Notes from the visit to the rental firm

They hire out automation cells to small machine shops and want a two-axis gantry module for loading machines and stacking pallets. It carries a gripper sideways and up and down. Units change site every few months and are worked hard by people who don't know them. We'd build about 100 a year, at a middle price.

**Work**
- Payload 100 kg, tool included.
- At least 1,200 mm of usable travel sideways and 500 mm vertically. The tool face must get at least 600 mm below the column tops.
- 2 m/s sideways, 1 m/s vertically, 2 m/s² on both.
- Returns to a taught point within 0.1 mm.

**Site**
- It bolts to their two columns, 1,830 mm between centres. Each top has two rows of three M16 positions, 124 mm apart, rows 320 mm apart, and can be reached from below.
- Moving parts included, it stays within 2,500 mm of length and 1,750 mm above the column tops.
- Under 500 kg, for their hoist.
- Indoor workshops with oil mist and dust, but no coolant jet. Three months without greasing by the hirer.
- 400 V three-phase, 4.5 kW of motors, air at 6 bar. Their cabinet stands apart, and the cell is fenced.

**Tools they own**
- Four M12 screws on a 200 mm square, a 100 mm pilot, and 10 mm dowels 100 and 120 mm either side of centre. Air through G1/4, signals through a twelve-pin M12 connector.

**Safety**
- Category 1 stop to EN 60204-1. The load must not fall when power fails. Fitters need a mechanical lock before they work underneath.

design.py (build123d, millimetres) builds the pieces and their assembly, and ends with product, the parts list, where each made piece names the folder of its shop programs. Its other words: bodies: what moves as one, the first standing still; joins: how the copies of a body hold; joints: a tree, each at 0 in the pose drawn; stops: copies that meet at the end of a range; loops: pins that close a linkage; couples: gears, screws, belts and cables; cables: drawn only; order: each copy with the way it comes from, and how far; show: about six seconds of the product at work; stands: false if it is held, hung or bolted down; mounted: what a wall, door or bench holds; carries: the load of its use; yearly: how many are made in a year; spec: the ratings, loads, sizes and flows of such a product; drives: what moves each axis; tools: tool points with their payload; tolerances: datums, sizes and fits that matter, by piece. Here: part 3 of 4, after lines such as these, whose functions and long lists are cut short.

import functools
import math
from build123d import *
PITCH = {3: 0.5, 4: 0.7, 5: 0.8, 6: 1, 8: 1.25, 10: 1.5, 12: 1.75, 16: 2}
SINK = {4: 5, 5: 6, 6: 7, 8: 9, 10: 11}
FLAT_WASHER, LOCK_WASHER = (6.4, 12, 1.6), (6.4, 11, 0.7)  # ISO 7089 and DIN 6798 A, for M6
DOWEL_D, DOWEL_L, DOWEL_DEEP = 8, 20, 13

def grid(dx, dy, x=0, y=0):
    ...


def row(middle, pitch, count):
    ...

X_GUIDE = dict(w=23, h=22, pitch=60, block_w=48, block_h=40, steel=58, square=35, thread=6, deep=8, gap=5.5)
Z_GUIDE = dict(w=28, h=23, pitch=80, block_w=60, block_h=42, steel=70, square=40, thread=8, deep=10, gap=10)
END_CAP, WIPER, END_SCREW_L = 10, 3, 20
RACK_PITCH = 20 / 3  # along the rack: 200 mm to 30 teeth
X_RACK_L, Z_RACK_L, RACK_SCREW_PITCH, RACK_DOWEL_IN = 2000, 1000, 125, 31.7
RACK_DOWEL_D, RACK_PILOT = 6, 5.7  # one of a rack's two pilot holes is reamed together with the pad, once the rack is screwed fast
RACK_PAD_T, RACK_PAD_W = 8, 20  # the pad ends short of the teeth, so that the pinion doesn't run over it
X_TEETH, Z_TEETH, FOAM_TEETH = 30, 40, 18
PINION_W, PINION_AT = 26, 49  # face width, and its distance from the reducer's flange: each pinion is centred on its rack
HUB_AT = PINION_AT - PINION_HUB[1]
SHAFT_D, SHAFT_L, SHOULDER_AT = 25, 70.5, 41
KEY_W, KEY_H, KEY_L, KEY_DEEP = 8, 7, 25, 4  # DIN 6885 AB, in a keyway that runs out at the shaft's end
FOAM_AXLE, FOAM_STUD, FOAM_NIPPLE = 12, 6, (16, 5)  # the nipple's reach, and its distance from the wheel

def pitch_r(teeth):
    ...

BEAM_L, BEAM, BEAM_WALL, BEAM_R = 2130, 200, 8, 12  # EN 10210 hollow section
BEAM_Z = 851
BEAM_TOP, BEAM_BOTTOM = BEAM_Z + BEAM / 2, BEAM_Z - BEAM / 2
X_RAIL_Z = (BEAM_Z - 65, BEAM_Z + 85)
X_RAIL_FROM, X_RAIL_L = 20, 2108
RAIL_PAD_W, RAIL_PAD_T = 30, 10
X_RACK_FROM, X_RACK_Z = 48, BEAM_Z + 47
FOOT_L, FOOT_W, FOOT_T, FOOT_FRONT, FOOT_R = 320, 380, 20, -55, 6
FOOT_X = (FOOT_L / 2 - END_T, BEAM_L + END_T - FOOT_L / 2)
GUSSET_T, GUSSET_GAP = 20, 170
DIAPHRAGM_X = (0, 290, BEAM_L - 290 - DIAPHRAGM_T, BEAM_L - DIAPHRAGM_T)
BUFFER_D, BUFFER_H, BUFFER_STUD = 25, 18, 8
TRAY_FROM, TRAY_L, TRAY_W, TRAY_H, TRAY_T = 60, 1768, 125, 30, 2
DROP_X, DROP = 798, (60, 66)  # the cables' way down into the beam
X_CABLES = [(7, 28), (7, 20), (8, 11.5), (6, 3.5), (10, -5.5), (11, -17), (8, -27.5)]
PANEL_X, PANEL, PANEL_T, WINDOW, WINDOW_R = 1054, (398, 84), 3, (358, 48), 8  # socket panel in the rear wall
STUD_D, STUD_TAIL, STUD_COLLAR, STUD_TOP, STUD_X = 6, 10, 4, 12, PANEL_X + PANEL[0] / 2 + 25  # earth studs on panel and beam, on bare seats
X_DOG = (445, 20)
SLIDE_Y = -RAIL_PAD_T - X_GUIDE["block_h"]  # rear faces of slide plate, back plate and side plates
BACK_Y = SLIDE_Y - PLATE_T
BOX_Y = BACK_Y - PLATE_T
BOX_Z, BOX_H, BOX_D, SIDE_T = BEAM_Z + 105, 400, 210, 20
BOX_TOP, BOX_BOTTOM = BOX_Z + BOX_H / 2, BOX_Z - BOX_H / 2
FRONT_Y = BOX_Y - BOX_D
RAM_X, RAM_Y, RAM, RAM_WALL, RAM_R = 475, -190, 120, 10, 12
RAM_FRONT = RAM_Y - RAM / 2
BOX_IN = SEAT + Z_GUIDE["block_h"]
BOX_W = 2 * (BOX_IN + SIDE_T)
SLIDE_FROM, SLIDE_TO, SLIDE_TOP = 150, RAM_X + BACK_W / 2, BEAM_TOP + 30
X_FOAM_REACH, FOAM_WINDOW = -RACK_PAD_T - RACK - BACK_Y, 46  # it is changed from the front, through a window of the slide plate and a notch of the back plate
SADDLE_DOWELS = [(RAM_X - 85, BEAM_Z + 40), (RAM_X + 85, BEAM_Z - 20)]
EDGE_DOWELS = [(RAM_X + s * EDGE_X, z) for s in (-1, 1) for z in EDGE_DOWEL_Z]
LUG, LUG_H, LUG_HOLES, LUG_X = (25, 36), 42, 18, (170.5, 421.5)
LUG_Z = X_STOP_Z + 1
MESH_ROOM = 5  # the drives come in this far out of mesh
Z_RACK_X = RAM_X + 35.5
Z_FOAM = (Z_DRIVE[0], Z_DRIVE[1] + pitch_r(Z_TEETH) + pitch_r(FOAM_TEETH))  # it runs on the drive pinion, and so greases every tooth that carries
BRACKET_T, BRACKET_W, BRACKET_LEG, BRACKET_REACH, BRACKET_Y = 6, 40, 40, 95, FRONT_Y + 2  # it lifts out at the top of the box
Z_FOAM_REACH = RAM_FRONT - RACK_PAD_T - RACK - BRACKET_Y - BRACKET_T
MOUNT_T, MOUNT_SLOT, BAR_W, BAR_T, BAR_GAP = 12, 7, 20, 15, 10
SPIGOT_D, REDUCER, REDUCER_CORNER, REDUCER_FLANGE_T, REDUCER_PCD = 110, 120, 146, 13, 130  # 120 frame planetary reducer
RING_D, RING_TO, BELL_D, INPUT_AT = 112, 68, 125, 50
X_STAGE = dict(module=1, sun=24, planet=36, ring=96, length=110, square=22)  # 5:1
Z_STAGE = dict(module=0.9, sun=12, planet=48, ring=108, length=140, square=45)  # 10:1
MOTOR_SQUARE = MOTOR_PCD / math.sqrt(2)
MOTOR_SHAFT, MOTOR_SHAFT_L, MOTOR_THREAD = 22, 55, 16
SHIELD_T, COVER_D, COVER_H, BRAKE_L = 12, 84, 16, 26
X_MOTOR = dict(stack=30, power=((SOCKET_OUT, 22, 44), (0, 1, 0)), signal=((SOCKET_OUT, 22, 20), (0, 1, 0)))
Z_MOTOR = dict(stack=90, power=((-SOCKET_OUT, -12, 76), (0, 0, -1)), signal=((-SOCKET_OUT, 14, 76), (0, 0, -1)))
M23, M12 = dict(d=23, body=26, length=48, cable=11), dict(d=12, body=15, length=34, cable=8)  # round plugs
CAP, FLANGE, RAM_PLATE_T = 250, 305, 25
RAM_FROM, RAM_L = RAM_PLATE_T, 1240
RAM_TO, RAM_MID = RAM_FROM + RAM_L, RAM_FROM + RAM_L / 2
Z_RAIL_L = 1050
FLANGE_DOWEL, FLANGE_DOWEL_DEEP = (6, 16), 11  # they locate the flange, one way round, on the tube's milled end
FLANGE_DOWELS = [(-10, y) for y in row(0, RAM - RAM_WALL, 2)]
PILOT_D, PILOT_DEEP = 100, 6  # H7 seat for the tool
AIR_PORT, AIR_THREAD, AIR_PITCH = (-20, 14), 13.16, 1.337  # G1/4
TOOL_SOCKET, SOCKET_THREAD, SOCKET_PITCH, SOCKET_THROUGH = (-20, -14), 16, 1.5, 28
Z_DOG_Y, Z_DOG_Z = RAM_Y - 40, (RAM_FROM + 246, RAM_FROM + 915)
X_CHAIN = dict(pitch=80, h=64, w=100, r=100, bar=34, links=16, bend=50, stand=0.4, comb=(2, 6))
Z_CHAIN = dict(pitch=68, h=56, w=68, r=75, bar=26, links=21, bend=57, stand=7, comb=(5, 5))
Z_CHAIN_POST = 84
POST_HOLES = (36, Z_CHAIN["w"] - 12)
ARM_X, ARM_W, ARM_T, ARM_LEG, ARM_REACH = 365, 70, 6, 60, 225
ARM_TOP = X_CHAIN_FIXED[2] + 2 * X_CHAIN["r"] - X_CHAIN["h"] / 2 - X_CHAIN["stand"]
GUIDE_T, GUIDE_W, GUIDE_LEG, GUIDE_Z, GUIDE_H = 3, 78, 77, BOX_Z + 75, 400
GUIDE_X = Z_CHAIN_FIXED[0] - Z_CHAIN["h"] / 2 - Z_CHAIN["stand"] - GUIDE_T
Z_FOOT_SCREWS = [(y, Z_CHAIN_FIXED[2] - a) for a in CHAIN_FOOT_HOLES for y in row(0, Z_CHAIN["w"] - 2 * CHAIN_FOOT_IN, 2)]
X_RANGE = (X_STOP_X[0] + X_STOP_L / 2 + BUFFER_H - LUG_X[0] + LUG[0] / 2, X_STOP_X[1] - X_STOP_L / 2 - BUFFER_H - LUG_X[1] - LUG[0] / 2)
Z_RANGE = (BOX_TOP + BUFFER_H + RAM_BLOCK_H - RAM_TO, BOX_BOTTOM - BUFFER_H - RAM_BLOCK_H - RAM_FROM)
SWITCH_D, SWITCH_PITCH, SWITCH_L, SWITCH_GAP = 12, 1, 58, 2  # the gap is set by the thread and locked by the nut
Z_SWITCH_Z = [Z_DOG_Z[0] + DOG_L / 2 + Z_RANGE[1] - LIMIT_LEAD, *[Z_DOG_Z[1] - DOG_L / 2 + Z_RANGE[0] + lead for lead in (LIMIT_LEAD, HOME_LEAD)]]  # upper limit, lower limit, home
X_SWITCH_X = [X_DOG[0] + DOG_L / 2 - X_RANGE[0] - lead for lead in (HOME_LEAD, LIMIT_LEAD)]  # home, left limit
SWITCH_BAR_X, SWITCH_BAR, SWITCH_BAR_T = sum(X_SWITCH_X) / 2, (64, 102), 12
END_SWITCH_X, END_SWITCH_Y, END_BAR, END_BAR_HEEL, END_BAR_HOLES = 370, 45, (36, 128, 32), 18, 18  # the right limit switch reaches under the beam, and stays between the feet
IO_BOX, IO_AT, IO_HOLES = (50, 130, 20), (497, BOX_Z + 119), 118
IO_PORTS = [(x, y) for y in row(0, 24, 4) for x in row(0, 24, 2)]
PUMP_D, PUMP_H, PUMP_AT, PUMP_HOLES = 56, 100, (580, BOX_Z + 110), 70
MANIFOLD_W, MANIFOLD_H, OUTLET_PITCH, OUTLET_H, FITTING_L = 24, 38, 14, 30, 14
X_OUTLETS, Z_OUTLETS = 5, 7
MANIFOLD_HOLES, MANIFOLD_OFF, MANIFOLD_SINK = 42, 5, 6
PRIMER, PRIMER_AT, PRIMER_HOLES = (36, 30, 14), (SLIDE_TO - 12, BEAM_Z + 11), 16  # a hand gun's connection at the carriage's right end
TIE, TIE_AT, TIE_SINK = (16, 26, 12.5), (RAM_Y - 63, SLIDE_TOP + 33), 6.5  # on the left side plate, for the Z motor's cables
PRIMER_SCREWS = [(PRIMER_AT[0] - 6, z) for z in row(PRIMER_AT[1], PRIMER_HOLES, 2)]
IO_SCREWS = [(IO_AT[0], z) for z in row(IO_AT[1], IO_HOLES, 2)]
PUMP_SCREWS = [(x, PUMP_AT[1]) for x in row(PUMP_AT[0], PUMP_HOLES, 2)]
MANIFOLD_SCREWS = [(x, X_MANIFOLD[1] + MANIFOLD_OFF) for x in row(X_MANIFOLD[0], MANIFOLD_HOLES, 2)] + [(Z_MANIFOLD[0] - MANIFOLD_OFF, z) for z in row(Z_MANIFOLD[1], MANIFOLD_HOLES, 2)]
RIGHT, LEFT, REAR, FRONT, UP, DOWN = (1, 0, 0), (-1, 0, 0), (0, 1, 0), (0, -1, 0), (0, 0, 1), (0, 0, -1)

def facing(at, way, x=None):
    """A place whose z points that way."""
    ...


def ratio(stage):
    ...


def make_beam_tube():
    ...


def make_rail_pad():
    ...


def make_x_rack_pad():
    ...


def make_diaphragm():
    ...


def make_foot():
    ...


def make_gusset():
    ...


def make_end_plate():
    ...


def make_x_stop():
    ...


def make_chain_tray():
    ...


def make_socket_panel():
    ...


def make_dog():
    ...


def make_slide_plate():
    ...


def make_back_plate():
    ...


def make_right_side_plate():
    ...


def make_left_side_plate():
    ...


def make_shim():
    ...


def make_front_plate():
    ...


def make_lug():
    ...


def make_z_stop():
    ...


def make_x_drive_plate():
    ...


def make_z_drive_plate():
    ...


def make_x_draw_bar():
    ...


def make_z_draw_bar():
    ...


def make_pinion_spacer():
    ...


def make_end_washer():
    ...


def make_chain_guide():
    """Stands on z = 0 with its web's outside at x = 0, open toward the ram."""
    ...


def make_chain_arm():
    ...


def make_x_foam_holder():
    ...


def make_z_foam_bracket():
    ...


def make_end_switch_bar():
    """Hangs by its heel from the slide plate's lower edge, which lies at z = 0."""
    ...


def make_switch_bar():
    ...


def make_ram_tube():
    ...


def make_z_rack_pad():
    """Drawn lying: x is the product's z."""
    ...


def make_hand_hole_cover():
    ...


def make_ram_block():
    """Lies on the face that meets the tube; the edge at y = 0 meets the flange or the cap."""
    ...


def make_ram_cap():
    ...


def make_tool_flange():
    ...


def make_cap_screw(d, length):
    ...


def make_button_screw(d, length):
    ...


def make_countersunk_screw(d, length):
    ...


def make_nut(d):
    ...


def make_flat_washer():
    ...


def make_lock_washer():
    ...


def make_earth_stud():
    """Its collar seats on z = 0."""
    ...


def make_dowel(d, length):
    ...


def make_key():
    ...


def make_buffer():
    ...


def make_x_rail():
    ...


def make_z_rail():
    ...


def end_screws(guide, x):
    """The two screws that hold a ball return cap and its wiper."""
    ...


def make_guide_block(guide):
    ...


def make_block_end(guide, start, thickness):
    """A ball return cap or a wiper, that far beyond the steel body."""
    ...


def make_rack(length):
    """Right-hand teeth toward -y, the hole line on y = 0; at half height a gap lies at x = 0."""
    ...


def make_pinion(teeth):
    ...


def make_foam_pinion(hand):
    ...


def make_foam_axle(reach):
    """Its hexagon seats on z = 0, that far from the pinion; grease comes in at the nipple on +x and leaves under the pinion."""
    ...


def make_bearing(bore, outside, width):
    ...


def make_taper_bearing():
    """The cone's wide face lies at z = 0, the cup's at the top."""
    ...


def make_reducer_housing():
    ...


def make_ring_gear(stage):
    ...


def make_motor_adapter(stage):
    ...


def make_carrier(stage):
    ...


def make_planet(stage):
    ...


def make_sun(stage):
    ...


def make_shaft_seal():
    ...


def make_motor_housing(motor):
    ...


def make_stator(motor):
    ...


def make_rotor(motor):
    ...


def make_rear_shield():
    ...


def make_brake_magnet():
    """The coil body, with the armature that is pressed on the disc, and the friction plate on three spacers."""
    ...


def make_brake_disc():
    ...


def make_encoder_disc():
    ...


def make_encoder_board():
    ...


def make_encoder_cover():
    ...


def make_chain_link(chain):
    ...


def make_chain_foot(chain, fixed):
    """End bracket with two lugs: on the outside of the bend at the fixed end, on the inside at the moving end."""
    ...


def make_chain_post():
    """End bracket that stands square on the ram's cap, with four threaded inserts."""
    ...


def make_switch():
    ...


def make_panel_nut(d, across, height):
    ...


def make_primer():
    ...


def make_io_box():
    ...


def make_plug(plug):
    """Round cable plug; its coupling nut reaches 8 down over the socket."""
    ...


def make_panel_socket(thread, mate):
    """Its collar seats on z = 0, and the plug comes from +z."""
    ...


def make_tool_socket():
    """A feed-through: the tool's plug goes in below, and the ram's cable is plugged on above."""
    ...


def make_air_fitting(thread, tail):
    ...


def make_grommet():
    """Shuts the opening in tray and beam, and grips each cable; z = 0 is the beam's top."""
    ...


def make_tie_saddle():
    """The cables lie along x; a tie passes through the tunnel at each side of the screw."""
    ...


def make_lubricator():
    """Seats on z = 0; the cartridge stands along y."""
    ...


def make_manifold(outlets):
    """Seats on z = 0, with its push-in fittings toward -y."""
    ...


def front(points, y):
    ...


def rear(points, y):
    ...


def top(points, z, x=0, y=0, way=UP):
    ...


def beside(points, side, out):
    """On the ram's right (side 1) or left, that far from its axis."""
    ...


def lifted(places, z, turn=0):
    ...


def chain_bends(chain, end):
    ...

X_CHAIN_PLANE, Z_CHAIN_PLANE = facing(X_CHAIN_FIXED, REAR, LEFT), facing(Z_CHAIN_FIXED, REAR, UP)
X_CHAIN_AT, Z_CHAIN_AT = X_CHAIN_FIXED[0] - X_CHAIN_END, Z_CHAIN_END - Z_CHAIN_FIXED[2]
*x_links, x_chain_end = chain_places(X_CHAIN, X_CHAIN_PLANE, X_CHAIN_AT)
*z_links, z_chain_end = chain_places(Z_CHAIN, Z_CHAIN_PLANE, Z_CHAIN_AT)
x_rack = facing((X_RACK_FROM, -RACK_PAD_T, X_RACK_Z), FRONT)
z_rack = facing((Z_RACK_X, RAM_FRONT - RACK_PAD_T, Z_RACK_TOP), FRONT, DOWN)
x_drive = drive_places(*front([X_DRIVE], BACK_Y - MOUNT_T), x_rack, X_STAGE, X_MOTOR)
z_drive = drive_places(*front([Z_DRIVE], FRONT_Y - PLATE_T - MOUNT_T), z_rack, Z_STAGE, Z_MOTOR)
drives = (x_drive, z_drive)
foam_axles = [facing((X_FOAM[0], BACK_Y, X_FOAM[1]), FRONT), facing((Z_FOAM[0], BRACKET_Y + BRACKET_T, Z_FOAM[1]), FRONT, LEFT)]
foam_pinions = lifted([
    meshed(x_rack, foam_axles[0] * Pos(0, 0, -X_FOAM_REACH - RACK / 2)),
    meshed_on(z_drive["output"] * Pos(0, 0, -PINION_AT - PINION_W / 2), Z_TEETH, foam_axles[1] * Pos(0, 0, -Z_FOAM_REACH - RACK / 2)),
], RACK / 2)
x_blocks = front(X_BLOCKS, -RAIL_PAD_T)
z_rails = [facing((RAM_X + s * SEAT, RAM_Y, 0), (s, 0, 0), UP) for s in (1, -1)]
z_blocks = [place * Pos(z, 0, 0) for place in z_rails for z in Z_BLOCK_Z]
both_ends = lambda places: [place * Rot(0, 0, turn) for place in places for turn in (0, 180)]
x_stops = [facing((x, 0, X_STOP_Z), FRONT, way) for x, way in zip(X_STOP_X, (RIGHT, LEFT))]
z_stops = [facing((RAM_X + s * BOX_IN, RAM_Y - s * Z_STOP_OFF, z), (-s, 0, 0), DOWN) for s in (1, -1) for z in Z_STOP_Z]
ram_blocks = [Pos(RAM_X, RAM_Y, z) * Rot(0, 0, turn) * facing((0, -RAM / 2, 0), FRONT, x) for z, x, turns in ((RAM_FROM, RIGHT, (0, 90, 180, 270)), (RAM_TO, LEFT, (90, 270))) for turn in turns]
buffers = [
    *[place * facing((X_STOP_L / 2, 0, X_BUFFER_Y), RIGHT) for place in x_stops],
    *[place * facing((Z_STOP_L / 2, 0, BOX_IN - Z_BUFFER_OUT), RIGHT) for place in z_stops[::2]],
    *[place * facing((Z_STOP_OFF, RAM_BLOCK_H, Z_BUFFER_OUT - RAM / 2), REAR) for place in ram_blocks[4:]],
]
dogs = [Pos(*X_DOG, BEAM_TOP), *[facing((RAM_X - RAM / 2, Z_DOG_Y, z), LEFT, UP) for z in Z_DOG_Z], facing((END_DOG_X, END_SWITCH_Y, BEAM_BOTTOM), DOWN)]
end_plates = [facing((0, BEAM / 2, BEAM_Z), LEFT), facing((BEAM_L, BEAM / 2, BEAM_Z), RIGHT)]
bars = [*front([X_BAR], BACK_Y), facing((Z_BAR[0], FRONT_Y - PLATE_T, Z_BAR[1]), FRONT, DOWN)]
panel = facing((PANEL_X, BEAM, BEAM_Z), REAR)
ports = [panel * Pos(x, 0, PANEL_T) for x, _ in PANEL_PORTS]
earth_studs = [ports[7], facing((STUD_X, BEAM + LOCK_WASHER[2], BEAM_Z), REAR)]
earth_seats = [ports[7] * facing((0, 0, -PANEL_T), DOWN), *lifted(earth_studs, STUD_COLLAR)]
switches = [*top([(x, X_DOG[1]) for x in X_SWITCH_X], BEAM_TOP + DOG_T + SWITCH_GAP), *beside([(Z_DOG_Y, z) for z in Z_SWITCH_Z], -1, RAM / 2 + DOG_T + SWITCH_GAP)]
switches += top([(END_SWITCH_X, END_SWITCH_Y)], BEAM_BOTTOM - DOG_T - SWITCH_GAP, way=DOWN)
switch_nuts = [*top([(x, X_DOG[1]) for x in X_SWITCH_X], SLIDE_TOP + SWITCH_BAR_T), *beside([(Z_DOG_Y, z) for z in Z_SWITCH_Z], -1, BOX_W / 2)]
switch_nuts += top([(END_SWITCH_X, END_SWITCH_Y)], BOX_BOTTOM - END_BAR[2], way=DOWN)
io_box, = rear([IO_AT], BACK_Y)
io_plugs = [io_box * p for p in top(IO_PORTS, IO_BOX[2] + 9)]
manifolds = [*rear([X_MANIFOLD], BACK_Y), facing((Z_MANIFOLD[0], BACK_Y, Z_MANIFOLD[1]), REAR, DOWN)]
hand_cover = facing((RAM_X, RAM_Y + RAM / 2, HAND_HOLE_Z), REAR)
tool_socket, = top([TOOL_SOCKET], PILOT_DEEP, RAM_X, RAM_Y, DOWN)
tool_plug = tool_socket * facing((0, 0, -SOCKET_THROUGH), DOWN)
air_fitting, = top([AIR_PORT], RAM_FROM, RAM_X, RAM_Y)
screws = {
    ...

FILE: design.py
    "Primer screw": rear(PRIMER_SCREWS, SLIDE_Y + PRIMER[2] - SINK[4]),
    "Manifold screw": rear(MANIFOLD_SCREWS, BACK_Y + MANIFOLD_H - MANIFOLD_SINK),
    "Box screw": rear(IO_SCREWS, BACK_Y + IO_BOX[2] - 8),
    "Tie screw": beside([TIE_AT], -1, BOX_W / 2 + TIE[2] - TIE_SINK),
    "Lubricator screw": rear(PUMP_SCREWS, BACK_Y + 4),
}
rack_pins = [place * Pos(RACK_DOWEL_IN, 0, -RACK_PAD_T) for place in (x_rack, z_rack)]
dowels = front(SADDLE_DOWELS, BACK_Y + DOWEL_L / 2) + front(EDGE_DOWELS, BOX_Y + DOWEL_L / 2)

if __name__ == "__main__":
    def copies(piece, places):
        return [place * piece for place in places]

    brake_magnet, brake_disc = make_brake_magnet(), make_brake_disc()
    rear_shield, encoder_disc, encoder_board, encoder_cover = make_rear_shield(), make_encoder_disc(), make_encoder_board(), make_encoder_cover()
    power_plug, signal_plug = make_plug(M23), make_plug(M12)
    assembly = Compound(children=[
        Location((0, BEAM / 2, BEAM_Z)) * make_beam_tube(),  # Beam tube-1
        *copies(make_rail_pad(), front([(0, z) for z in X_RAIL_Z], 0)),  # Rail pad
        facing((0, 0, X_RACK_Z), FRONT) * make_x_rack_pad(),  # X rack pad-1
        *copies(make_diaphragm(), [facing((x, BEAM / 2, BEAM_Z), RIGHT) for x in DIAPHRAGM_X]),  # Diaphragm
        *copies(make_foot(), [Pos(x, 0, BEAM_BOTTOM - FOOT_T) for x in FOOT_X]),  # Foot
        *copies(make_gusset(), [facing((x - GUSSET_T / 2, BEAM, BEAM_BOTTOM), RIGHT) for middle in FOOT_X for x in row(middle, GUSSET_GAP, 2)]),  # Gusset
        *copies(make_end_plate(), end_plates),  # End plate
        *copies(make_x_rail(), front([(0, z) for z in X_RAIL_Z], -RAIL_PAD_T)),  # X rail
        x_rack * make_rack(X_RACK_L),  # X rack-1
        z_rack * make_rack(Z_RACK_L),  # Z rack-1
        *copies(make_dowel(RACK_DOWEL_D, 30), rack_pins),  # Rack dowel
        *copies(make_x_stop(), x_stops),  # X stop
        *copies(make_buffer(), buffers),  # Buffer
        *copies(make_dog(), dogs),  # Dog
        Location((0, BEAM / 2, BEAM_TOP)) * make_chain_tray(),  # Chain tray-1
        Location((DROP_X, BEAM / 2, BEAM_TOP)) * make_grommet(),  # Cable grommet-1
        panel * make_socket_panel(),  # Socket panel-1
        *copies(make_panel_socket(25, 20), ports[4:6]),  # Power socket
        *copies(make_panel_nut(25, 30, 4), lifted(ports[4:6], -PANEL_T - 4)),  # Power socket nut
        *copies(make_panel_socket(16, 12), ports[:4]),  # Signal socket
        tool_socket * make_tool_socket(),  # Tool socket-1
        ports[6] * make_air_fitting(16, 15),  # Air inlet-1
        *copies(make_panel_nut(16, 19, 3), lifted([*ports[:4], ports[6]], -PANEL_T - 3)),  # Socket nut
        *copies(make_earth_stud(), earth_studs),  # Earth stud
        *copies(make_lock_washer(), earth_seats + lifted(earth_studs[1:], -LOCK_WASHER[2])),  # Earth lock washer
        *copies(make_nut(STUD_D), lifted(earth_seats, LOCK_WASHER[2])),  # Earth nut
        *copies(make_guide_block(X_GUIDE), x_blocks),  # X block
        *copies(make_block_end(X_GUIDE, 0, END_CAP), both_ends(x_blocks)),  # X block cap
        *copies(make_block_end(X_GUIDE, END_CAP, WIPER), both_ends(x_blocks)),  # X block wiper
        *copies(make_button_screw(3, END_SCREW_L), screws["X wiper screw"]),  # X wiper screw
        facing((0, SLIDE_Y, 0), FRONT) * make_slide_plate(),  # Slide plate-1
        *copies(make_lug(), front([(x, LUG_Z) for x in LUG_X], SLIDE_Y + LUG_H)),  # Lug
        facing((0, BACK_Y, 0), FRONT) * make_back_plate(),  # Back plate-1
        *copies(make_dowel(DOWEL_D, DOWEL_L), dowels),  # Dowel
        facing((RAM_X + BOX_IN, 0, 0), RIGHT) * make_right_side_plate(),  # Right side plate-1
        facing((RAM_X - BOX_IN, 0, 0), LEFT, FRONT) * make_left_side_plate(),  # Left side plate-1
        facing((RAM_X - BOX_IN, RAM_Y, BOX_Z), LEFT, FRONT) * make_shim(),  # Shim-1
        facing((0, FRONT_Y, 0), FRONT) * make_front_plate(),  # Front plate-1
        *copies(make_z_stop(), z_stops),  # Z stop
        *copies(make_guide_block(Z_GUIDE), z_blocks),  # Z block
        *copies(make_block_end(Z_GUIDE, 0, END_CAP), both_ends(z_blocks)),  # Z block cap
        *copies(make_block_end(Z_GUIDE, END_CAP, WIPER), both_ends(z_blocks)),  # Z block wiper
        *copies(make_button_screw(3, END_SCREW_L), screws["Z wiper screw"]),  # Z wiper screw
        x_drive["flange"] * Pos(0, 0, -MOUNT_T) * make_x_drive_plate(),  # X drive plate-1
        z_drive["flange"] * Pos(0, 0, -MOUNT_T) * make_z_drive_plate(),  # Z drive plate-1
        bars[0] * make_x_draw_bar(),  # X draw bar-1
        bars[1] * make_z_draw_bar(),  # Z draw bar-1
        x_drive["output"] * Pos(0, 0, -PINION_AT) * make_pinion(X_TEETH),  # X pinion-1
        z_drive["output"] * Pos(0, 0, -PINION_AT) * make_pinion(Z_TEETH),  # Z pinion-1
        *copies(make_key(), [drive["key"] for drive in drives]),  # Key
        *copies(make_pinion_spacer(), lifted([drive["output"] for drive in drives], -HUB_AT)),  # Pinion spacer
        *copies(make_end_washer(), [drive["washer"] for drive in drives]),  # End washer
        x_drive["flange"] * make_reducer_housing(),  # X reducer housing-1
        x_drive["flange"] * make_ring_gear(X_STAGE),  # X ring gear-1
        x_drive["flange"] * make_motor_adapter(X_STAGE),  # X motor adapter-1
        x_drive["output"] * make_carrier(X_STAGE),  # X carrier-1
        *copies(make_planet(X_STAGE), x_drive["planets"]),  # X planet
        x_drive["sun"] * make_sun(X_STAGE),  # X sun-1
        *copies(make_taper_bearing(), x_drive["bearings"]),  # X output bearing
        x_drive["flange"] * Pos(0, 0, INPUT_AT) * make_bearing(35, 62, 14),  # X input bearing-1
        x_drive["flange"] * Pos(0, 0, 2 - SHOULDER_AT) * make_shaft_seal(),  # X shaft seal-1
        x_drive["motor"] * make_motor_housing(X_MOTOR),  # X motor housing-1
        x_drive["motor"] * make_stator(X_MOTOR),  # X stator-1
        x_drive["motor"] * make_rotor(X_MOTOR),  # X rotor-1
        x_drive["motor"] * Pos(0, 0, -2) * make_bearing(25, 52, 15),  # X front bearing-1
        x_drive["back"] * make_bearing(17, 40, 12),  # X rear bearing-1
        x_drive["back"] * Pos(0, 0, -BRAKE_L) * brake_magnet,  # X brake magnet-1
        x_drive["back"] * Pos(0, 0, -BRAKE_L) * brake_disc,  # X brake disc-1
        x_drive["back"] * rear_shield,  # X rear shield-1
        x_drive["back"] * Pos(0, 0, SHIELD_T + 3) * encoder_disc,  # X encoder disc-1
        x_drive["back"] * Pos(0, 0, SHIELD_T) * encoder_board,  # X encoder board-1
        x_drive["back"] * Pos(0, 0, SHIELD_T) * encoder_cover,  # X encoder cover-1
        z_drive["flange"] * make_reducer_housing(),  # Z reducer housing-1
        z_drive["flange"] * make_ring_gear(Z_STAGE),  # Z ring gear-1
        z_drive["flange"] * make_motor_adapter(Z_STAGE),  # Z motor adapter-1
        z_drive["output"] * make_carrier(Z_STAGE),  # Z carrier-1
        *copies(make_planet(Z_STAGE), z_drive["planets"]),  # Z planet
        z_drive["sun"] * make_sun(Z_STAGE),  # Z sun-1
        *copies(make_taper_bearing(), z_drive["bearings"]),  # Z output bearing
        z_drive["flange"] * Pos(0, 0, INPUT_AT) * make_bearing(35, 62, 14),  # Z input bearing-1
        z_drive["flange"] * Pos(0, 0, 2 - SHOULDER_AT) * make_shaft_seal(),  # Z shaft seal-1
        z_drive["motor"] * make_motor_housing(Z_MOTOR),  # Z motor housing-1

        z_drive["motor"] * make_stator(Z_MOTOR),  # Z stator-1
        z_drive["motor"] * make_rotor(Z_MOTOR),  # Z rotor-1
        z_drive["motor"] * Pos(0, 0, -2) * make_bearing(25, 52, 15),  # Z front bearing-1
        z_drive["back"] * make_bearing(17, 40, 12),  # Z rear bearing-1
        z_drive["back"] * Pos(0, 0, -BRAKE_L) * brake_magnet,  # Z brake magnet-1
        z_drive["back"] * Pos(0, 0, -BRAKE_L) * brake_disc,  # Z brake disc-1
        z_drive["back"] * rear_shield,  # Z rear shield-1
        z_drive["back"] * Pos(0, 0, SHIELD_T + 3) * encoder_disc,  # Z encoder disc-1
        z_drive["back"] * Pos(0, 0, SHIELD_T) * encoder_board,  # Z encoder board-1
        z_drive["back"] * Pos(0, 0, SHIELD_T) * encoder_cover,  # Z encoder cover-1
        *copies(power_plug, [drive["power"] for drive in drives]),  # Power plug
        *copies(signal_plug, [*[drive["signal"] for drive in drives], *io_plugs, tool_plug]),  # Signal plug
        foam_axles[0] * make_x_foam_holder(),  # X foam holder-1
        foam_axles[0] * make_foam_axle(X_FOAM_REACH),  # X foam axle-1
        foam_pinions[0] * make_foam_pinion(1),  # X foam pinion-1
        facing((RAM_X - BOX_IN, BRACKET_Y, Z_FOAM[1]), FRONT, DOWN) * make_z_foam_bracket(),  # Z foam bracket-1
        foam_axles[1] * make_foam_axle(Z_FOAM_REACH),  # Z foam axle-1
        foam_pinions[1] * make_foam_pinion(-1),  # Z foam pinion-1
        manifolds[0] * make_manifold(X_OUTLETS),  # X grease manifold-1
        manifolds[1] * make_manifold(Z_OUTLETS),  # Z grease manifold-1
        facing((PRIMER_AT[0], SLIDE_Y, PRIMER_AT[1]), REAR) * make_primer(),  # Priming block-1
        *copies(make_lubricator(), rear([PUMP_AT], BACK_Y)),  # Lubricator
        io_box * make_io_box(),  # Signal box-1
        beside([TIE_AT], -1, BOX_W / 2)[0] * make_tie_saddle(),  # Tie saddle-1
        Location((SWITCH_BAR_X, 0, SLIDE_TOP)) * make_switch_bar(),  # Switch bar-1
        *copies(make_switch(), switches),  # Switch
        *copies(make_panel_nut(SWITCH_D, 17, 4), switch_nuts),  # Switch nut
        Location((END_SWITCH_X, 0, BOX_BOTTOM)) * make_end_switch_bar(),  # End switch bar-1
        Location((ARM_X, BACK_Y, ARM_TOP)) * make_chain_arm(),  # Chain arm-1
        Location((GUIDE_X, RAM_Y, GUIDE_Z)) * make_chain_guide(),  # Chain guide-1
        X_CHAIN_PLANE * make_chain_foot(X_CHAIN, True),  # X chain fixed end-1
        *copies(make_chain_link(X_CHAIN), x_links),  # X chain link
        x_chain_end * make_chain_foot(X_CHAIN, False),  # X chain moving end-1
        Z_CHAIN_PLANE * make_chain_foot(Z_CHAIN, True),  # Z chain fixed end-1
        *copies(make_chain_link(Z_CHAIN), z_links),  # Z chain link
        z_chain_end * make_chain_post(),  # Z chain moving end-1
        Location((RAM_X, RAM_Y, RAM_FROM)) * make_ram_tube(),  # Ram tube-1
        facing((Z_RACK_X, RAM_FRONT, 0), FRONT, UP) * make_z_rack_pad(),  # Z rack pad-1
        *copies(make_z_rail(), z_rails),  # Z rail
        *copies(make_ram_block(), ram_blocks),  # Ram block
        Location((RAM_X, RAM_Y, RAM_TO)) * make_ram_cap(),  # Ram cap-1
        Location((RAM_X, RAM_Y, 0)) * make_tool_flange(),  # Tool flange-1
        *copies(make_dowel(*FLANGE_DOWEL), top(FLANGE_DOWELS, RAM_FROM - FLANGE_DOWEL[1] / 2, RAM_X, RAM_Y)),  # Flange dowel
        hand_cover * make_hand_hole_cover(),  # Hand hole cover-1
        *copies(make_button_screw(5, 10), screws["Hand cover screw"]),  # Hand cover screw
        air_fitting * make_air_fitting(AIR_THREAD, 7),  # Air fitting-1
        *copies(make_cap_screw(6, 25), screws["X rail screw"]),  # X rail screw
        *copies(make_cap_screw(6, 25), screws["X rack screw"]),  # X rack screw
        *copies(make_cap_screw(8, 30), screws["X stop screw"]),  # X stop screw
        *copies(make_countersunk_screw(8, 20), screws["End plate screw"]),  # End plate screw
        *copies(make_button_screw(5, 10), screws["Tray screw"]),  # Tray screw
        *copies(make_button_screw(5, 10), screws["Panel screw"]),  # Panel screw
        *copies(make_cap_screw(4, 12), screws["Dog screw"]),  # Dog screw
        *copies(make_cap_screw(6, 20), screws["X block screw"]),  # X block screw
        *copies(make_cap_screw(8, 25), screws["Lug screw"]),  # Lug screw
        *copies(make_cap_screw(6, 16), screws["Holder screw"]),  # Holder screw
        *copies(make_cap_screw(6, 30), screws["Bracket screw"]),  # Bracket screw
        *copies(make_cap_screw(8, 25), screws["Saddle screw"]),  # Saddle screw
        *copies(make_cap_screw(8, 25), screws["Back plate screw"]),  # Back plate screw
        *copies(make_cap_screw(8, 25), screws["Front plate screw"]),  # Front plate screw
        *copies(make_cap_screw(8, 20), screws["Z block screw"]),  # Z block screw
        *copies(make_cap_screw(8, 25), screws["Z stop screw"]),  # Z stop screw
        *copies(make_cap_screw(6, 25), screws["Drive plate screw"]),  # Drive plate screw
        *copies(make_flat_washer(), lifted(screws["Drive plate screw"] + screws["Holder screw"] + screws["Bracket screw"], -FLAT_WASHER[2])),  # Slot washer
        *copies(make_cap_screw(6, 20), screws["Bar screw"]),  # Bar screw
        *copies(make_cap_screw(5, 35), screws["Draw screw"]),  # Draw screw
        *copies(make_countersunk_screw(8, 35), screws["Reducer screw"]),  # Reducer screw
        *copies(make_nut(8), x_drive["reducer_nuts"] + z_drive["reducer_nuts"]),  # Reducer nut
        *copies(make_cap_screw(8, 25), screws["Motor screw"]),  # Motor screw
        *copies(make_countersunk_screw(8, 20), screws["Pinion screw"]),  # Pinion screw
        *copies(make_cap_screw(6, 25), screws["Z rail screw"]),  # Z rail screw
        *copies(make_cap_screw(6, 25), screws["Z rack screw"]),  # Z rack screw
        *copies(make_cap_screw(8, 30), screws["Ram block screw"]),  # Ram block screw
        *copies(make_cap_screw(10, 35), screws["Flange screw"]),  # Flange screw
        *copies(make_cap_screw(10, 35), screws["Cap screw"]),  # Cap screw
        *copies(make_cap_screw(5, 30), screws["Post screw"]),  # Post screw
        *copies(make_cap_screw(6, 16), screws["Guide screw"]),  # Guide screw
        *copies(make_cap_screw(6, 16), screws["Arm screw"]),  # Arm screw
        *copies(make_cap_screw(5, 14), screws["Fixed foot screw"]),  # Fixed foot screw
        *copies(make_cap_screw(5, 20), screws["Guide foot screw"]),  # Guide foot screw
        *copies(make_nut(5), [facing((GUIDE_X, RAM_Y + y, z), LEFT) for y, z in Z_FOOT_SCREWS]),  # Guide nut
        *copies(make_cap_screw(5, 10), screws["Moving foot screw"]),  # Moving foot screw
        *copies(make_cap_screw(6, 16), screws["Switch bar screw"]),  # Switch bar screw
        *copies(make_cap_screw(6, 35), screws["End bar screw"]),  # End bar screw
        *copies(make_cap_screw(4, 16), screws["Primer screw"]),  # Primer screw
        *copies(make_cap_screw(5, 40), screws["Manifold screw"]),  # Manifold screw
        *copies(make_cap_screw(4, 20), screws["Box screw"]),  # Box screw
        *copies(make_cap_screw(4, 12), screws["Lubricator screw"]),  # Lubricator screw
        *copies(make_cap_screw(4, 12), screws["Tie screw"]),  # Tie screw
    ])


# ================================================================ the product
YELLOW, GREY, BLACK, PLASTIC = "#f0d424 paint", "#c4c5c3 paint", "#2a2826 paint", "black plastic"
S235, S355, SHEET, ALUMINIUM = "mild steel S235", "structural steel S355", "steel DC01", "aluminium 6061-T6"
X_REDUCER = "planetary reducer, 120 frame, 5:1, 210 N m, taper roller output bearings, keyed 25 mm shaft, clamp hub for 22 x 55"
Z_REDUCER = "planetary reducer, 120 frame, 10:1, 160 N m, taper roller output bearings, keyed 25 mm shaft, clamp hub for 22 x 55"
X_SERVO = "AC servo motor, 130 frame, flat, 400 V 1.5 kW, 4.8 N m at 3000 rpm, 14 N m peak, 14 N m spring brake 24 V, PTC thermal protector, safety-rated 23 bit absolute encoder"
Z_SERVO = "AC servo motor, 130 frame, 400 V 3 kW, 14.3 N m at 2000 rpm, 3000 rpm and 43 N m peak, 22 N m spring brake 24 V, PTC thermal protector, safety-rated 23 bit absolute encoder"
X_BLOCK = "profile rail carriage 25, standard, recirculating balls, light preload, 26.5 kN"
Z_BLOCK = "profile rail carriage 30, low, recirculating balls, light preload, 23.7 kN"
X_DRAG = f"drag chain 50 x 84, radius {X_CHAIN['r']}, {X_CHAIN['links']} links of {X_CHAIN['pitch']}, with end brackets and strain-relief combs"
Z_DRAG = f"drag chain 42 x 52, radius {Z_CHAIN['r']}, {Z_CHAIN['links']} links of {Z_CHAIN['pitch']}, with end brackets and strain-relief combs"
X_LUBE, Z_LUBE = (f"lubrication pinion, module 2, {FOAM_TEETH} teeth, {hand} hand, on its fed axle with M8 stud" for hand in ("left", "right"))
MOTOR_TORQUE, GEARING_LOSS, PAYLOAD = {"x": (4.8, 14), "z": (14.3, 16)}, 0.95, 100  # N m rated and peak; the Z drive limits its peak to the reducer's rating


def made(name, material, finish):
    return {name: {"folder": name.lower().replace(" ", "_"), "material": material, "finish": finish}}


def bought(name, what, material, finish, grams, threads=()):
    return {name: {"bought": what, "material": material, "finish": finish, "grams": grams, **({"threads": list(threads)} if threads else {})}}


def thread(d, start, end, male=False, pitch=None):
    return {"male": male, "d": d, "pitch": pitch or PITCH[d], "from": list(start), "to": list(end)}


def tapped_in(d, points, z0, z1):
    return [thread(d, (x, y, z0), (x, y, z1)) for x, y in points]


def block_pieces(axis, what, guide, grams):
    holes = tapped_in(guide["thread"], grid(guide["square"], guide["square"]), guide["block_h"], guide["block_h"] - guide["deep"])
    holes += [thread(3, p.position, (p * Pos(0, 0, -9)).position) for side in (1, -1) for p in end_screws(guide, side * guide["steel"] / 2)]
    return {
        **bought(f"{axis} block", what, "bearing steel", "ground steel", grams, holes),
        **bought(f"{axis} block cap", what, "POM", "#2f8f4e plastic", 18),
        **bought(f"{axis} block wiper", what, "POM", "#b01c22 plastic", 5),
        **bought(f"{axis} wiper screw", what, "steel", "blackened steel", 1.2, [thread(3, (0, 0, 0), (0, 0, -END_SCREW_L), True)]),
    }


def drive_pieces(axis, reducer, servo, stage, adapter, planet, sun, housing, stator, rotor):
    return {
        **bought(f"{axis} reducer housing", reducer, "steel", BLACK, 1950),
        **bought(f"{axis} ring gear", reducer, "steel", "bright steel", 1680),
        **bought(f"{axis} motor adapter", reducer, "aluminium", BLACK, adapter, tapped_in(8, grid(MOTOR_SQUARE, MOTOR_SQUARE), stage["length"], stage["length"] - MOTOR_THREAD)),
        **bought(f"{axis} carrier", reducer, "steel", "ground steel", 1070, tapped_in(8, [(0, 0)], -SHAFT_L, 19 - SHAFT_L)),
        **bought(f"{axis} planet", reducer, "steel", "ground steel", planet),
        **bought(f"{axis} sun", reducer, "steel", "blackened steel", sun),
        **bought(f"{axis} output bearing", reducer, "bearing steel", "ground steel", 170),
        **bought(f"{axis} input bearing", reducer, "bearing steel", "ground steel", 155),
        **bought(f"{axis} shaft seal", reducer, "rubber FKM", "#8a3b22 rubber", 11),
        **bought(f"{axis} motor housing", servo, "aluminium", BLACK, housing),
        **bought(f"{axis} stator", servo, "electrical steel and copper", "copper", stator),
        **bought(f"{axis} rotor", servo, "steel", "bright steel", rotor),
        **bought(f"{axis} front bearing", servo, "bearing steel", "ground steel", 130),
        **bought(f"{axis} rear bearing", servo, "bearing steel", "ground steel", 66),
        **bought(f"{axis} brake magnet", servo, "steel", "zinc steel", 1400),
        **bought(f"{axis} brake disc", servo, "aluminium with friction lining", "#4a3f36 plastic", 100),
        **bought(f"{axis} rear shield", servo, "aluminium", BLACK, 400),
        **bought(f"{axis} encoder disc", servo, "stainless steel", "chrome", 16),
        **bought(f"{axis} encoder board", servo, "FR4", "green plastic", 14),
        **bought(f"{axis} encoder cover", servo, "aluminium", BLACK, 58),
    }


SCREW_SIZES = {
    "ISO4762 M4x12": ["Dog screw", "Lubricator screw", "Tie screw"], "ISO4762 M4x16": ["Primer screw"], "ISO4762 M4x20": ["Box screw"],
    "ISO4762 M5x10": ["Moving foot screw"], "ISO4762 M5x14": ["Fixed foot screw"], "ISO4762 M5x20": ["Guide foot screw"], "ISO4762 M5x30": ["Post screw"], "ISO4762 M5x35": ["Draw screw"], "ISO4762 M5x40": ["Manifold screw"],
    "ISO4762 M6x16": ["Arm screw", "Guide screw", "Switch bar screw", "Holder screw"], "ISO4762 M6x20": ["X block screw", "Bar screw"],
    "ISO4762 M6x25": ["X rail screw", "X rack screw", "Z rail screw", "Z rack screw", "Drive plate screw"], "ISO4762 M6x30": ["Bracket screw"], "ISO4762 M6x35": ["End bar screw"],
    "ISO4762 M8x20": ["Z block screw"], "ISO4762 M8x30": ["Ram block screw", "X stop screw"],
    "ISO4762 M8x25": ["Lug screw", "Saddle screw", "Back plate screw", "Front plate screw", "Z stop screw", "Motor screw"],
    "ISO4762 M10x35": ["Flange screw", "Cap screw"],
    "ISO7380 M5x10": ["Tray screw", "Panel screw", "Hand cover screw"], "ISO10642 M8x20": ["End plate screw", "Pinion screw"], "ISO10642 M8x35": ["Reducer screw"],
}
SCREW_FINISH = {"End plate screw": YELLOW, **dict.fromkeys(("X stop screw", "Bar screw", "Motor screw", "Tray screw", "Panel screw", "Cap screw"), "zinc steel")}

pieces = {
    **made("Beam tube", S355, YELLOW), **made("Ram tube", S355, YELLOW),
    **{k: v for name in ("Rail pad", "X rack pad", "Diaphragm", "Foot", "Gusset", "End plate", "Slide plate", "Back plate", "Right side plate", "Left side plate", "Front plate", "Z rack pad", "Ram cap", "Tool flange") for k, v in made(name, S235, YELLOW).items()},
    **{k: v for name in ("X stop", "Z stop", "Lug", "Dog", "X drive plate", "Z drive plate", "X draw bar", "Z draw bar", "X foam holder", "Z foam bracket") for k, v in made(name, S235, "zinc steel").items()},
    **made("Chain guide", S235, GREY), **made("Chain arm", S235, GREY), **made("Socket panel", SHEET, GREY), **made("Chain tray", SHEET, "#929391 paint"),
    **made("Shim", S235, "ground steel"), **made("Hand hole cover", SHEET, YELLOW),
    **made("Ram block", ALUMINIUM, "aluminium"), **made("Switch bar", ALUMINIUM, "aluminium"), **made("End switch bar", ALUMINIUM, "aluminium"),
    **made("Pinion spacer", "steel C45", "blackened steel"), **made("End washer", "steel C45", "blackened steel"),
    **bought("X rail", f"profile rail 25, {X_RAIL_L} long, for ball carriages", "bearing steel", "ground steel", 6770),
    **bought("Z rail", f"profile rail 30, low, {Z_RAIL_L} long, for ball carriages", "bearing steel", "ground steel", 4570),
    **block_pieces("X", X_BLOCK, X_GUIDE, 470), **block_pieces("Z", Z_BLOCK, Z_GUIDE, 720),
    **bought("X rack", f"helical rack, module 2, 24 x 24 x {X_RACK_L}, right hand, hardened and ground", "steel C45", "blackened steel", 8100),
    **bought("Z rack", f"helical rack, module 2, 24 x 24 x {Z_RACK_L}, right hand, hardened and ground", "steel C45", "blackened steel", 4050),
    **bought("X pinion", "helical pinion, module 2, 30 teeth, left hand, with hub, bore 25 and keyway, hardened and ground", "steel 16MnCr5", "ground steel", 540),
    **bought("Z pinion", "helical pinion, module 2, 40 teeth, left hand, with hub, bore 25 and keyway, hardened and ground", "steel 16MnCr5", "ground steel", 1040),
    **bought("Key", f"parallel key DIN6885 AB {KEY_W} x {KEY_H} x {KEY_L}, steel C45", "steel C45", "bright steel", 11),
    **drive_pieces("X", X_REDUCER, X_SERVO, X_STAGE, 1150, 125, 450, 1280, 1500, 1490), **drive_pieces("Z", Z_REDUCER, Z_SERVO, Z_STAGE, 2100, 188, 630, 1830, 4000, 3720),
    **bought("Buffer", "polyurethane buffer 25 x 18 with M6 stud", "polyurethane", "#e8dc50 plastic", 13, [thread(6, (0, 0, 0), (0, 0, -BUFFER_STUD), True)]),
    **bought("X chain link", X_DRAG, "PA6-GF30", PLASTIC, 130),
    **bought("X chain fixed end", X_DRAG, "PA6-GF30", PLASTIC, 72),
    **bought("X chain moving end", X_DRAG, "PA6-GF30", PLASTIC, 68),
    **bought("Z chain link", Z_DRAG, "PA6-GF30", PLASTIC, 88),
    **bought("Z chain fixed end", Z_DRAG, "PA6-GF30", PLASTIC, 72),
    **bought("Z chain moving end", Z_DRAG, "PA6-GF30", PLASTIC, 130, [thread(5, (Z_CHAIN_POST, y, z), (Z_CHAIN_POST - 13, y, z)) for y, z in grid(*POST_HOLES)]),
    **bought("X foam axle", X_LUBE, "steel", "zinc steel", 105, [thread(8, (0, 0, 0), (0, 0, FOAM_STUD), True)]), **bought("X foam pinion", X_LUBE, "polyurethane", "#c98a2b plastic", 12),
    **bought("Z foam axle", Z_LUBE, "steel", "zinc steel", 50, [thread(8, (0, 0, 0), (0, 0, FOAM_STUD), True)]), **bought("Z foam pinion", Z_LUBE, "polyurethane", "#c98a2b plastic", 12),
    **bought("Cable grommet", f"split multi-cable grommet, {len(X_CABLES)} cables, IP 54, for an opening {DROP[0]} x {DROP[1]} in a wall of {BEAM_WALL + TRAY_T}", "rubber EPDM", "black rubber", 30),
    **bought("Lubricator", "electromechanical lubricator 24 V 5 W, 125 cm3, two outlets, fault contact", "PA6", "#d9d9d2 plastic", 380),
    **bought("X grease manifold", f"progressive grease distributor, {X_OUTLETS} outlets with push-in fittings for 4 mm hose", "aluminium", "aluminium", 200),
    **bought("Z grease manifold", f"progressive grease distributor, {Z_OUTLETS} outlets with push-in fittings for 4 mm hose", "aluminium", "aluminium", 280),
    **bought("Priming block", "junction block with flush grease nipple and check valve, for 4 mm hose", "aluminium", "aluminium", 38),
    **bought("Switch", "inductive proximity switch M12 x 1, 4 mm, PNP, normally closed, 24 V, with lead", "brass", "nickel", 30, [thread(SWITCH_D, (0, 0, 0), (0, 0, SWITCH_L), True, SWITCH_PITCH)]),
    **bought("Switch nut", "lock nut M12 x 1, 17 across", "brass", "nickel", 4, [thread(SWITCH_D, (0, 0, 0), (0, 0, 4), False, SWITCH_PITCH)]),
    **bought("Signal box", "sensor distribution box, eight M12 ports, 24 V 4 A, with trunk cable", "PBT", PLASTIC, 210, [thread(12, (x, y, IO_BOX[2] + 1), (x, y, IO_BOX[2] + 9), True, 1) for x, y in IO_PORTS]),
    **bought("Signal plug", "keyed circular cable plug M12", "PUR", PLASTIC, 12, [thread(12, (0, 0, -8), (0, 0, 0), False, 1)]),
    **bought("Power plug", "keyed circular cable plug M23, six poles, 630 V 28 A", "zinc", PLASTIC, 80, [thread(23, (0, 0, -8), (0, 0, 0), False, 1)]),
    **bought("Power socket", "keyed circular panel socket M23, six poles, 630 V 28 A, its back potted on its lead, IP 67", "zinc", "nickel", 55, [thread(25, (0, 0, 0), (0, 0, -15), True, 1.5)]),
    **bought("Power socket nut", "lock nut M25 x 1.5", "brass", "nickel", 10, [thread(25, (0, 0, 0), (0, 0, 4), False, 1.5)]),
    **bought("Signal socket", "keyed circular panel socket M12, twelve pins, front mount, 30 V 1.5 A", "brass", "nickel", 22, [thread(16, (0, 0, 0), (0, 0, -15), True, 1.5)]),
    **bought("Tool socket", "keyed circular feed-through M12, twelve pins, 30 V 1.5 A", "brass", "nickel", 40, [thread(SOCKET_THREAD, (0, 0, 0), (0, 0, -15), True, SOCKET_PITCH), thread(12, (0, 0, 8 - SOCKET_THROUGH), (0, 0, -SOCKET_THROUGH), True, 1)]),
    **bought("Socket nut", "lock nut M16 x 1.5", "brass", "nickel", 3, [thread(16, (0, 0, 0), (0, 0, 3), False, 1.5)]),
    **bought("Air inlet", "push-in bulkhead union M16, 8 mm tube, 10 bar", "brass", "nickel", 36, [thread(16, (0, 0, 0), (0, 0, -15), True, 1.5)]),
    **bought("Air fitting", "push-in pneumatic fitting G1/4, 8 mm tube, straight, 10 bar", "brass", "nickel", 22, [thread(AIR_THREAD, (0, 0, 0), (0, 0, -7), True, AIR_PITCH)]),
    **bought("Earth stud", "earth stud M6, threaded at both ends, with hexagon collar", "brass", "brass", 7, [thread(STUD_D, (0, 0, 0), (0, 0, -STUD_TAIL), True), thread(STUD_D, (0, 0, STUD_COLLAR), (0, 0, STUD_TOP), True)]),
    **bought("Earth lock washer", "toothed lock washer DIN6798 A, M6", "spring steel", "zinc steel", 0.3),
    **bought("Tie saddle", "screw-on saddle for cable ties", "PA6", PLASTIC, 5),
    "Earth nut": {"bought": "ISO4032 M6", "finish": "brass"}, "Guide nut": {"bought": "ISO4032 M5", "finish": "zinc steel"}, "Reducer nut": {"bought": "ISO4032 M8", "finish": "blackened steel"},
    "Slot washer": {"bought": "ISO7089 M6", "finish": "blackened steel"},
    "Dowel": {"bought": f"ISO2338 {DOWEL_D}x{DOWEL_L}"}, "Rack dowel": {"bought": f"ISO2338 {RACK_DOWEL_D}x30", "finish": "blackened steel"}, "Flange dowel": {"bought": "ISO2338 {}x{}".format(*FLANGE_DOWEL)},
    **{name: {"bought": size, "finish": SCREW_FINISH.get(name, "blackened steel")} for size, names in SCREW_SIZES.items() for name in names},
}
pieces["Tool flange"]["threads"] = [thread(d, (*at, PILOT_DEEP), (*at, RAM_PLATE_T), False, pitch) for at, d, pitch in ((AIR_PORT, AIR_THREAD, AIR_PITCH), (TOOL_SOCKET, SOCKET_THREAD, SOCKET_PITCH))]
pieces["Left side plate"]["threads"] = [thread(SWITCH_D, (-Z_DOG_Y, z, 0), (-Z_DOG_Y, z, SIDE_T), False, SWITCH_PITCH) for z in Z_SWITCH_Z]
pieces["Switch bar"]["threads"] = [thread(SWITCH_D, (x - SWITCH_BAR_X, X_DOG[1], 0), (x - SWITCH_BAR_X, X_DOG[1], SWITCH_BAR_T), False, SWITCH_PITCH) for x in X_SWITCH_X]
pieces["End switch bar"]["threads"] = [thread(SWITCH_D, (0, END_SWITCH_Y, -END_BAR[2]), (0, END_SWITCH_Y, SWITCH_BAR_T - END_BAR[2]), False, SWITCH_PITCH)]
for axis, motor in (("X", X_MOTOR), ("Z", Z_MOTOR)):
    pieces[f"{axis} motor housing"]["threads"] = [thread(plug["d"], at, Vector(at) - Vector(way) * 8, True, 1) for (at, way), plug in ((motor["power"], M23), (motor["signal"], M12))]


def some(name, first, last=None):
    return [f"{name}-{k}" for k in range(first, (last or first) + 1)]


def every(*names):
    return [copy for name in names for copy in some(name, 1, len(screws[name]))]


def one(*names):
    return [f"{name}-1" for name in names]


def blocks(axis, first, last):
    return some(f"{axis} block", first, last) + some(f"{axis} block cap", 2 * first - 1, 2 * last) + some(f"{axis} block wiper", 2 * first - 1, 2 * last) + some(f"{axis} wiper screw", 4 * first - 3, 4 * last)


def reducer_case(axis):
    return one(*[f"{axis} {part}" for part in ("reducer housing", "ring gear", "motor adapter", "input bearing", "shaft seal")]) + some(f"{axis} output bearing", 1, 2)


def motor_case(axis):
    return one(*[f"{axis} {part}" for part in ("motor housing", "stator", "front bearing", "rear bearing", "brake magnet", "rear shield", "encoder board", "encoder cover")])


def motor_shaft(axis):
    return one(f"{axis} rotor", f"{axis} encoder disc", f"{axis} brake disc")


class Chain:
    """A drag chain between two bodies. Links that never reach the bend ride with the fixed bracket."""

    def __init__(self, axis, sizes, links, end_at, travel, fixed, moving):
        self.axis, self.sizes, self.links, self.end_at, self.fixed, self.moving = axis, sizes, links, end_at, fixed, moving
        bent = [k for value in travel for k, bend in enumerate(self.bends(value)) if bend > 0.01]
        self.first, self.last = min(bent), len(links)
        self.hinges, self.drawn = range(self.first, self.last), self.bends(0)

    def bends(self, value):
        return chain_bends(self.sizes, self.end_at(value))

    def name(self, k):
        return f"{self.axis.lower()} link {k + 1}"

    def body(self, k):
        return self.fixed if k < self.first else self.moving if k >= self.last else self.name(k)

    def copies(self, body):
        return [f"{self.axis} chain link-{k + 1}" for k in range(len(self.links)) if self.body(k) == body]

    def bodies(self):
        return {self.name(k): self.copies(self.name(k)) for k in self.hinges}

    def joins(self):
        parts = [f"{self.axis} chain fixed end-1", *some(f"{self.axis} chain link", 1, len(self.links)), f"{self.axis} chain moving end-1"]
        return [[parts[k], parts[k + 1], "linked"] for k in range(len(self.links) + 1) if not self.first <= k <= self.last]

    def joints(self):
        return [{"name": self.name(k), "type": "hinge", "on": self.body(k - 1), "moves": self.name(k), "at": self.links[k].position, "axis": REAR, "range": [-0.1 - self.drawn[k], self.sizes["bend"] - self.drawn[k]], "limp": True} for k in self.hinges]

    def loop(self):
        return {"between": [self.name(self.last - 1), self.moving], "at": (self.links[-1] * Pos(self.sizes["pitch"], 0, 0)).position, "axis": REAR}

    def move(self, value):
        bends = self.bends(value)
        return {self.name(k): round(bends[k] - self.drawn[k], 3) for k in sorted(self.hinges, key=bends.__getitem__)[:-2]}

    def lane(self, offset):
        return [[self.body(k), (link * Pos(self.sizes["pitch"] / 2, 0, offset)).position, link.x_axis.direction] for k, link in enumerate(self.links)]


x_chain = Chain("X", X_CHAIN, x_links, lambda x: X_CHAIN_AT - x, X_RANGE, "frame", "carriage")
z_chain = Chain("Z", Z_CHAIN, z_links, lambda z: Z_CHAIN_AT + z, Z_RANGE, "carriage", "ram")

bodies = {
    "frame": one("Beam tube"),
    "carriage": [
        *one("Slide plate", "Back plate", "Right side plate", "Left side plate", "Shim", "Front plate", "X drive plate", "Z drive plate", "X draw bar", "Z draw bar", "Lubricator", "Signal box", "Switch bar", "End switch bar"),
        *one("Chain arm", "Chain guide", "X chain moving end", "Z chain fixed end", "Tie saddle", "Tie screw"), *x_chain.copies("carriage"), *z_chain.copies("carriage"),
        *blocks("X", 1, 4), *blocks("Z", 1, 6), *reducer_case("X"), *reducer_case("Z"), *motor_case("X"), *motor_case("Z"),
        *some("Lug", 1, 2), *some("Dowel", 1, 6), *some("Z stop", 1, 4), *some("Buffer", 3, 4), *some("Power plug", 1, 2), *some("Signal plug", 1, 10),
        *one("X foam holder", "X foam axle", "Z foam bracket", "Z foam axle", "X grease manifold", "Z grease manifold", "Priming block"),
        *some("Switch", 1, 6), *some("Switch nut", 1, 6), *some("Guide nut", 1, 4), *some("Reducer nut", 1, 8), *some("Slot washer", 1, 16),
        *every("X block screw", "Lug screw", "Holder screw", "Bracket screw", "Saddle screw", "Back plate screw", "Front plate screw", "Z block screw", "Z stop screw", "Drive plate screw", "Bar screw", "Draw screw"),
        *every("Reducer screw", "Motor screw", "Guide screw", "Guide foot screw", "Arm screw", "Moving foot screw", "Switch bar screw", "End bar screw", "Primer screw", "Manifold screw", "Box screw", "Lubricator screw"),
    ],
    "ram": [
        *one("Ram tube", "Z rack pad", "Ram cap", "Tool flange", "Air fitting", "Tool socket", "Hand hole cover", "Z chain moving end"), *z_chain.copies("ram"), "Z rack-1", "Rack dowel-2", "Signal plug-11",
        *some("Z rail", 1, 2), *some("Ram block", 1, 6), *some("Flange dowel", 1, 2), *some("Buffer", 5, 6), *some("Dog", 2, 3), *some("Dog screw", 3, 6),
        *every("Z rail screw", "Z rack screw", "Ram block screw", "Flange screw", "Cap screw", "Post screw", "Hand cover screw"),
    ],
    **x_chain.bodies(), **z_chain.bodies(),
}
joints = [
    {"name": "x", "type": "slide", "on": "frame", "moves": "carriage", "at": [RAM_X, -RAIL_PAD_T - X_GUIDE["h"] / 2, sum(X_RAIL_Z) / 2], "axis": RIGHT, "range": X_RANGE},
    {"name": "z", "type": "slide", "on": "carriage", "moves": "ram", "at": [RAM_X, RAM_Y, BOX_Z], "axis": UP, "range": Z_RANGE},
]
couples, servo_drives = [], []
for n, (axis, drive, stage, teeth, speed) in enumerate((("X", x_drive, X_STAGE, X_TEETH, 2000), ("Z", z_drive, Z_STAGE, Z_TEETH, 1000)), 1):
    a, rack_copy = axis.lower(), f"{axis} rack-1"
    turning = {f"{a} pinion": ("carriage", drive["output"]), f"{a} rotor": ("carriage", drive["sun"]), f"{a} foam pinion": ("carriage", foam_pinions[n - 1])}
    turning |= {f"{a} planet {k}": (f"{a} pinion", place) for k, place in enumerate(drive["planets"], 1)}
    bodies |= {
        f"{a} pinion": [*one(f"{axis} pinion", f"{axis} carrier"), *[f"{name}-{n}" for name in ("Key", "Pinion spacer", "End washer", "Pinion screw")]],
        f"{a} rotor": [*motor_shaft(axis), f"{axis} sun-1"], f"{a} foam pinion": [f"{axis} foam pinion-1"],
        **{f"{a} planet {k}": [f"{axis} planet-{k}"] for k in (1, 2, 3)},
    }
    joints += [{"name": name, "type": "hinge", "on": on, "moves": name, "at": place.position, "axis": FRONT} for name, (on, place) in turning.items()]
    couples += [
        {"follows": f"{a} pinion", "drive": a, "ratio": 360 / (teeth * RACK_PITCH), "between": [f"{axis} pinion-1", rack_copy]},
        {"follows": f"{a} rotor", "drive": f"{a} pinion", "ratio": ratio(stage), "between": [f"{axis} sun-1", f"{axis} carrier-1"], "unit": True},
        *[{"follows": f"{a} planet {k}", "drive": f"{a} pinion", "ratio": -stage["ring"] / stage["planet"], "between": [f"{axis} planet-{k}", f"{axis} carrier-1"], "unit": True} for k in (1, 2, 3)],
    ]
    rated, peak = (round(torque * ratio(stage) * GEARING_LOSS * 1000 / pitch_r(teeth)) for torque in MOTOR_TORQUE[a])
    servo_drives.append({"joint": a, "by": one(f"{axis} stator", f"{axis} rotor"), "rated": rated, "peak": peak, "speed": speed, "brake": True})
couples += [
    {"follows": "x foam pinion", "drive": "x", "ratio": 360 / (FOAM_TEETH * RACK_PITCH), "between": one("X foam pinion", "X rack")},
    {"follows": "z foam pinion", "drive": "z pinion", "ratio": -Z_TEETH / FOAM_TEETH, "between": one("Z foam pinion", "Z pinion")},
]

joins = [
    *[[copy, "Beam tube-1", "weld"] for copy in some("Rail pad", 1, 2) + one("X rack pad") + some("Diaphragm", 1, 4) + some("Foot", 1, 2) + some("Gusset", 1, 4)],  # MAG fillets; each pad along both its edges
    *[[f"Gusset-{k}", f"Foot-{(k + 1) // 2}", "weld"] for k in (1, 2, 3, 4)],
    ["Z rack pad-1", "Ram tube-1", "weld"],
    ["Rack dowel-1", "X rack pad-1", "press"], ["Rack dowel-2", "Z rack pad-1", "press"], *[[copy, "Tool flange-1", "press"] for copy in some("Flange dowel", 1, 2)],
    *[[f"Dowel-{k}", "Slide plate-1" if k < 3 else "Back plate-1", "press"] for k in range(1, 7)],
    *[[f"{axis} sun-1", f"{axis} rotor-1", "clamp"] for axis in "XZ"],  # the reducer's slit hub; its screw is left out
    *z_chain.joins(),
]


def put(parts, way=None, travel=60):
    return {"put": parts, "from": way, "travel": travel} if way else {"put": parts}


def group(name, *steps):
    return {"group": name, "steps": list(steps)}


def drive_steps(axis, n, drive, out_of_mesh, to_rack):
    return [
        group(
            f"{axis} drive",
            put(reducer_case(axis) + one(f"{axis} carrier", f"{axis} sun") + some(f"{axis} planet", 1, 3)),
            put(one(f"{axis} drive plate"), REAR, 100), put(some("Reducer screw", 4 * n - 3, 4 * n), REAR),
            *[{"put": [f"Reducer nut-{k}"], "path": [[0, -20, 0], (nut.position - drive["flange"].position + Vector(REAR) * REDUCER_FLANGE_T) / 2]} for k, nut in enumerate(drive["reducer_nuts"], 4 * n - 3)],
            put([f"Pinion spacer-{n}"], REAR), put([f"Key-{n}"], drive["key"].z_axis.direction, 20), put(one(f"{axis} pinion"), REAR),
            put([f"End washer-{n}"], REAR), put([f"Pinion screw-{n}"], REAR),
            put(motor_case(axis) + motor_shaft(axis), FRONT, 80), put(some("Motor screw", 4 * n - 3, 4 * n), FRONT, 200),
        ),
        {"put": [f"@{axis} drive"], "path": [Vector(out_of_mesh) * MESH_ROOM, [0, -320, 0]]},
        put(some("Slot washer", 6 * n - 5, 6 * n), FRONT), put(some("Drive plate screw", 6 * n - 5, 6 * n), FRONT),
        put(one(f"{axis} draw bar"), FRONT), put(some("Bar screw", 2 * n - 1, 2 * n), FRONT), put(some("Draw screw", 2 * n - 1, 2 * n), to_rack),
    ]


def side_steps(name, n, way):
    inward = Vector(way) * -1
    return [
        group(name, put(one(name)), put(some("Z stop", 2 * n - 1, 2 * n), inward), put(some("Z stop screw", 4 * n - 3, 4 * n), way), put([f"Buffer-{n + 2}"], DOWN)),
        put([f"@{name}"], way, 100), put(some("Z block screw", 12 * n - 11, 12 * n), way),
    ]


def link_steps(axis, chain):
    links = some(f"{axis} chain link", 1, chain["links"])
    return [{"put": links[k::2], "in_place": "opened"} for k in (0, 1)]


order = [
    put(one("Beam tube")), put(["Diaphragm-2"], LEFT, 320), put(["Diaphragm-3"], RIGHT, 320), put(["Diaphragm-1"], LEFT), put(["Diaphragm-4"], RIGHT),
    put(one("X rack pad"), FRONT), put(some("Rail pad", 1, 2), FRONT, 80), put(some("Foot", 1, 2), DOWN), put(some("Gusset", 1, 4), REAR, 150),
    put(some("X rail", 1, 2), FRONT), put(every("X rail screw"), FRONT), put(one("X rack"), FRONT), put(every("X rack screw"), FRONT), put(["Rack dowel-1"], FRONT),
    *[put(blocks("X", k, k), LEFT, 680) for k in (3, 4, 1, 2)],
    put(some("X stop", 1, 2), FRONT), put(every("X stop screw"), FRONT), put(["Buffer-1"], RIGHT, 30), put(["Buffer-2"], LEFT, 30),
    put(["End plate-1"], LEFT), put(some("End plate screw", 1, 4), LEFT), put(["End plate-2"], RIGHT), put(some("End plate screw", 5, 8), RIGHT),
    put(["Dog-4"], DOWN), put(some("Dog screw", 7, 8), DOWN),

    put(["Dog-1"], UP), put(some("Dog screw", 1, 2), UP), put(one("Chain tray"), UP), put(every("Tray screw"), UP), put(one("Cable grommet"), UP), put(one("X chain fixed end"), UP, 100), put(every("Fixed foot screw"), UP, 80),
    group(
        "panel", put(one("Socket panel")), put(some("Power socket", 1, 2) + some("Signal socket", 1, 4) + one("Air inlet", "Earth stud"), REAR),
        put(some("Power socket nut", 1, 2) + some("Socket nut", 1, 5) + one("Earth lock washer"), FRONT), put(one("Earth nut"), FRONT),
    ),
    put(["@panel"], REAR), put(every("Panel screw"), REAR),
    put(["Earth lock washer-4"], REAR), put(["Earth stud-2"], REAR), put(some("Earth lock washer", 2, 3), REAR), put(some("Earth nut", 2, 3), REAR),
    group(
        "slide", put(one("Slide plate")), put(some("Dowel", 1, 2), FRONT), put(some("Lug", 1, 2), REAR), put(every("Lug screw"), FRONT),
        put(one("Priming block"), REAR), put(every("Primer screw"), REAR),
    ),
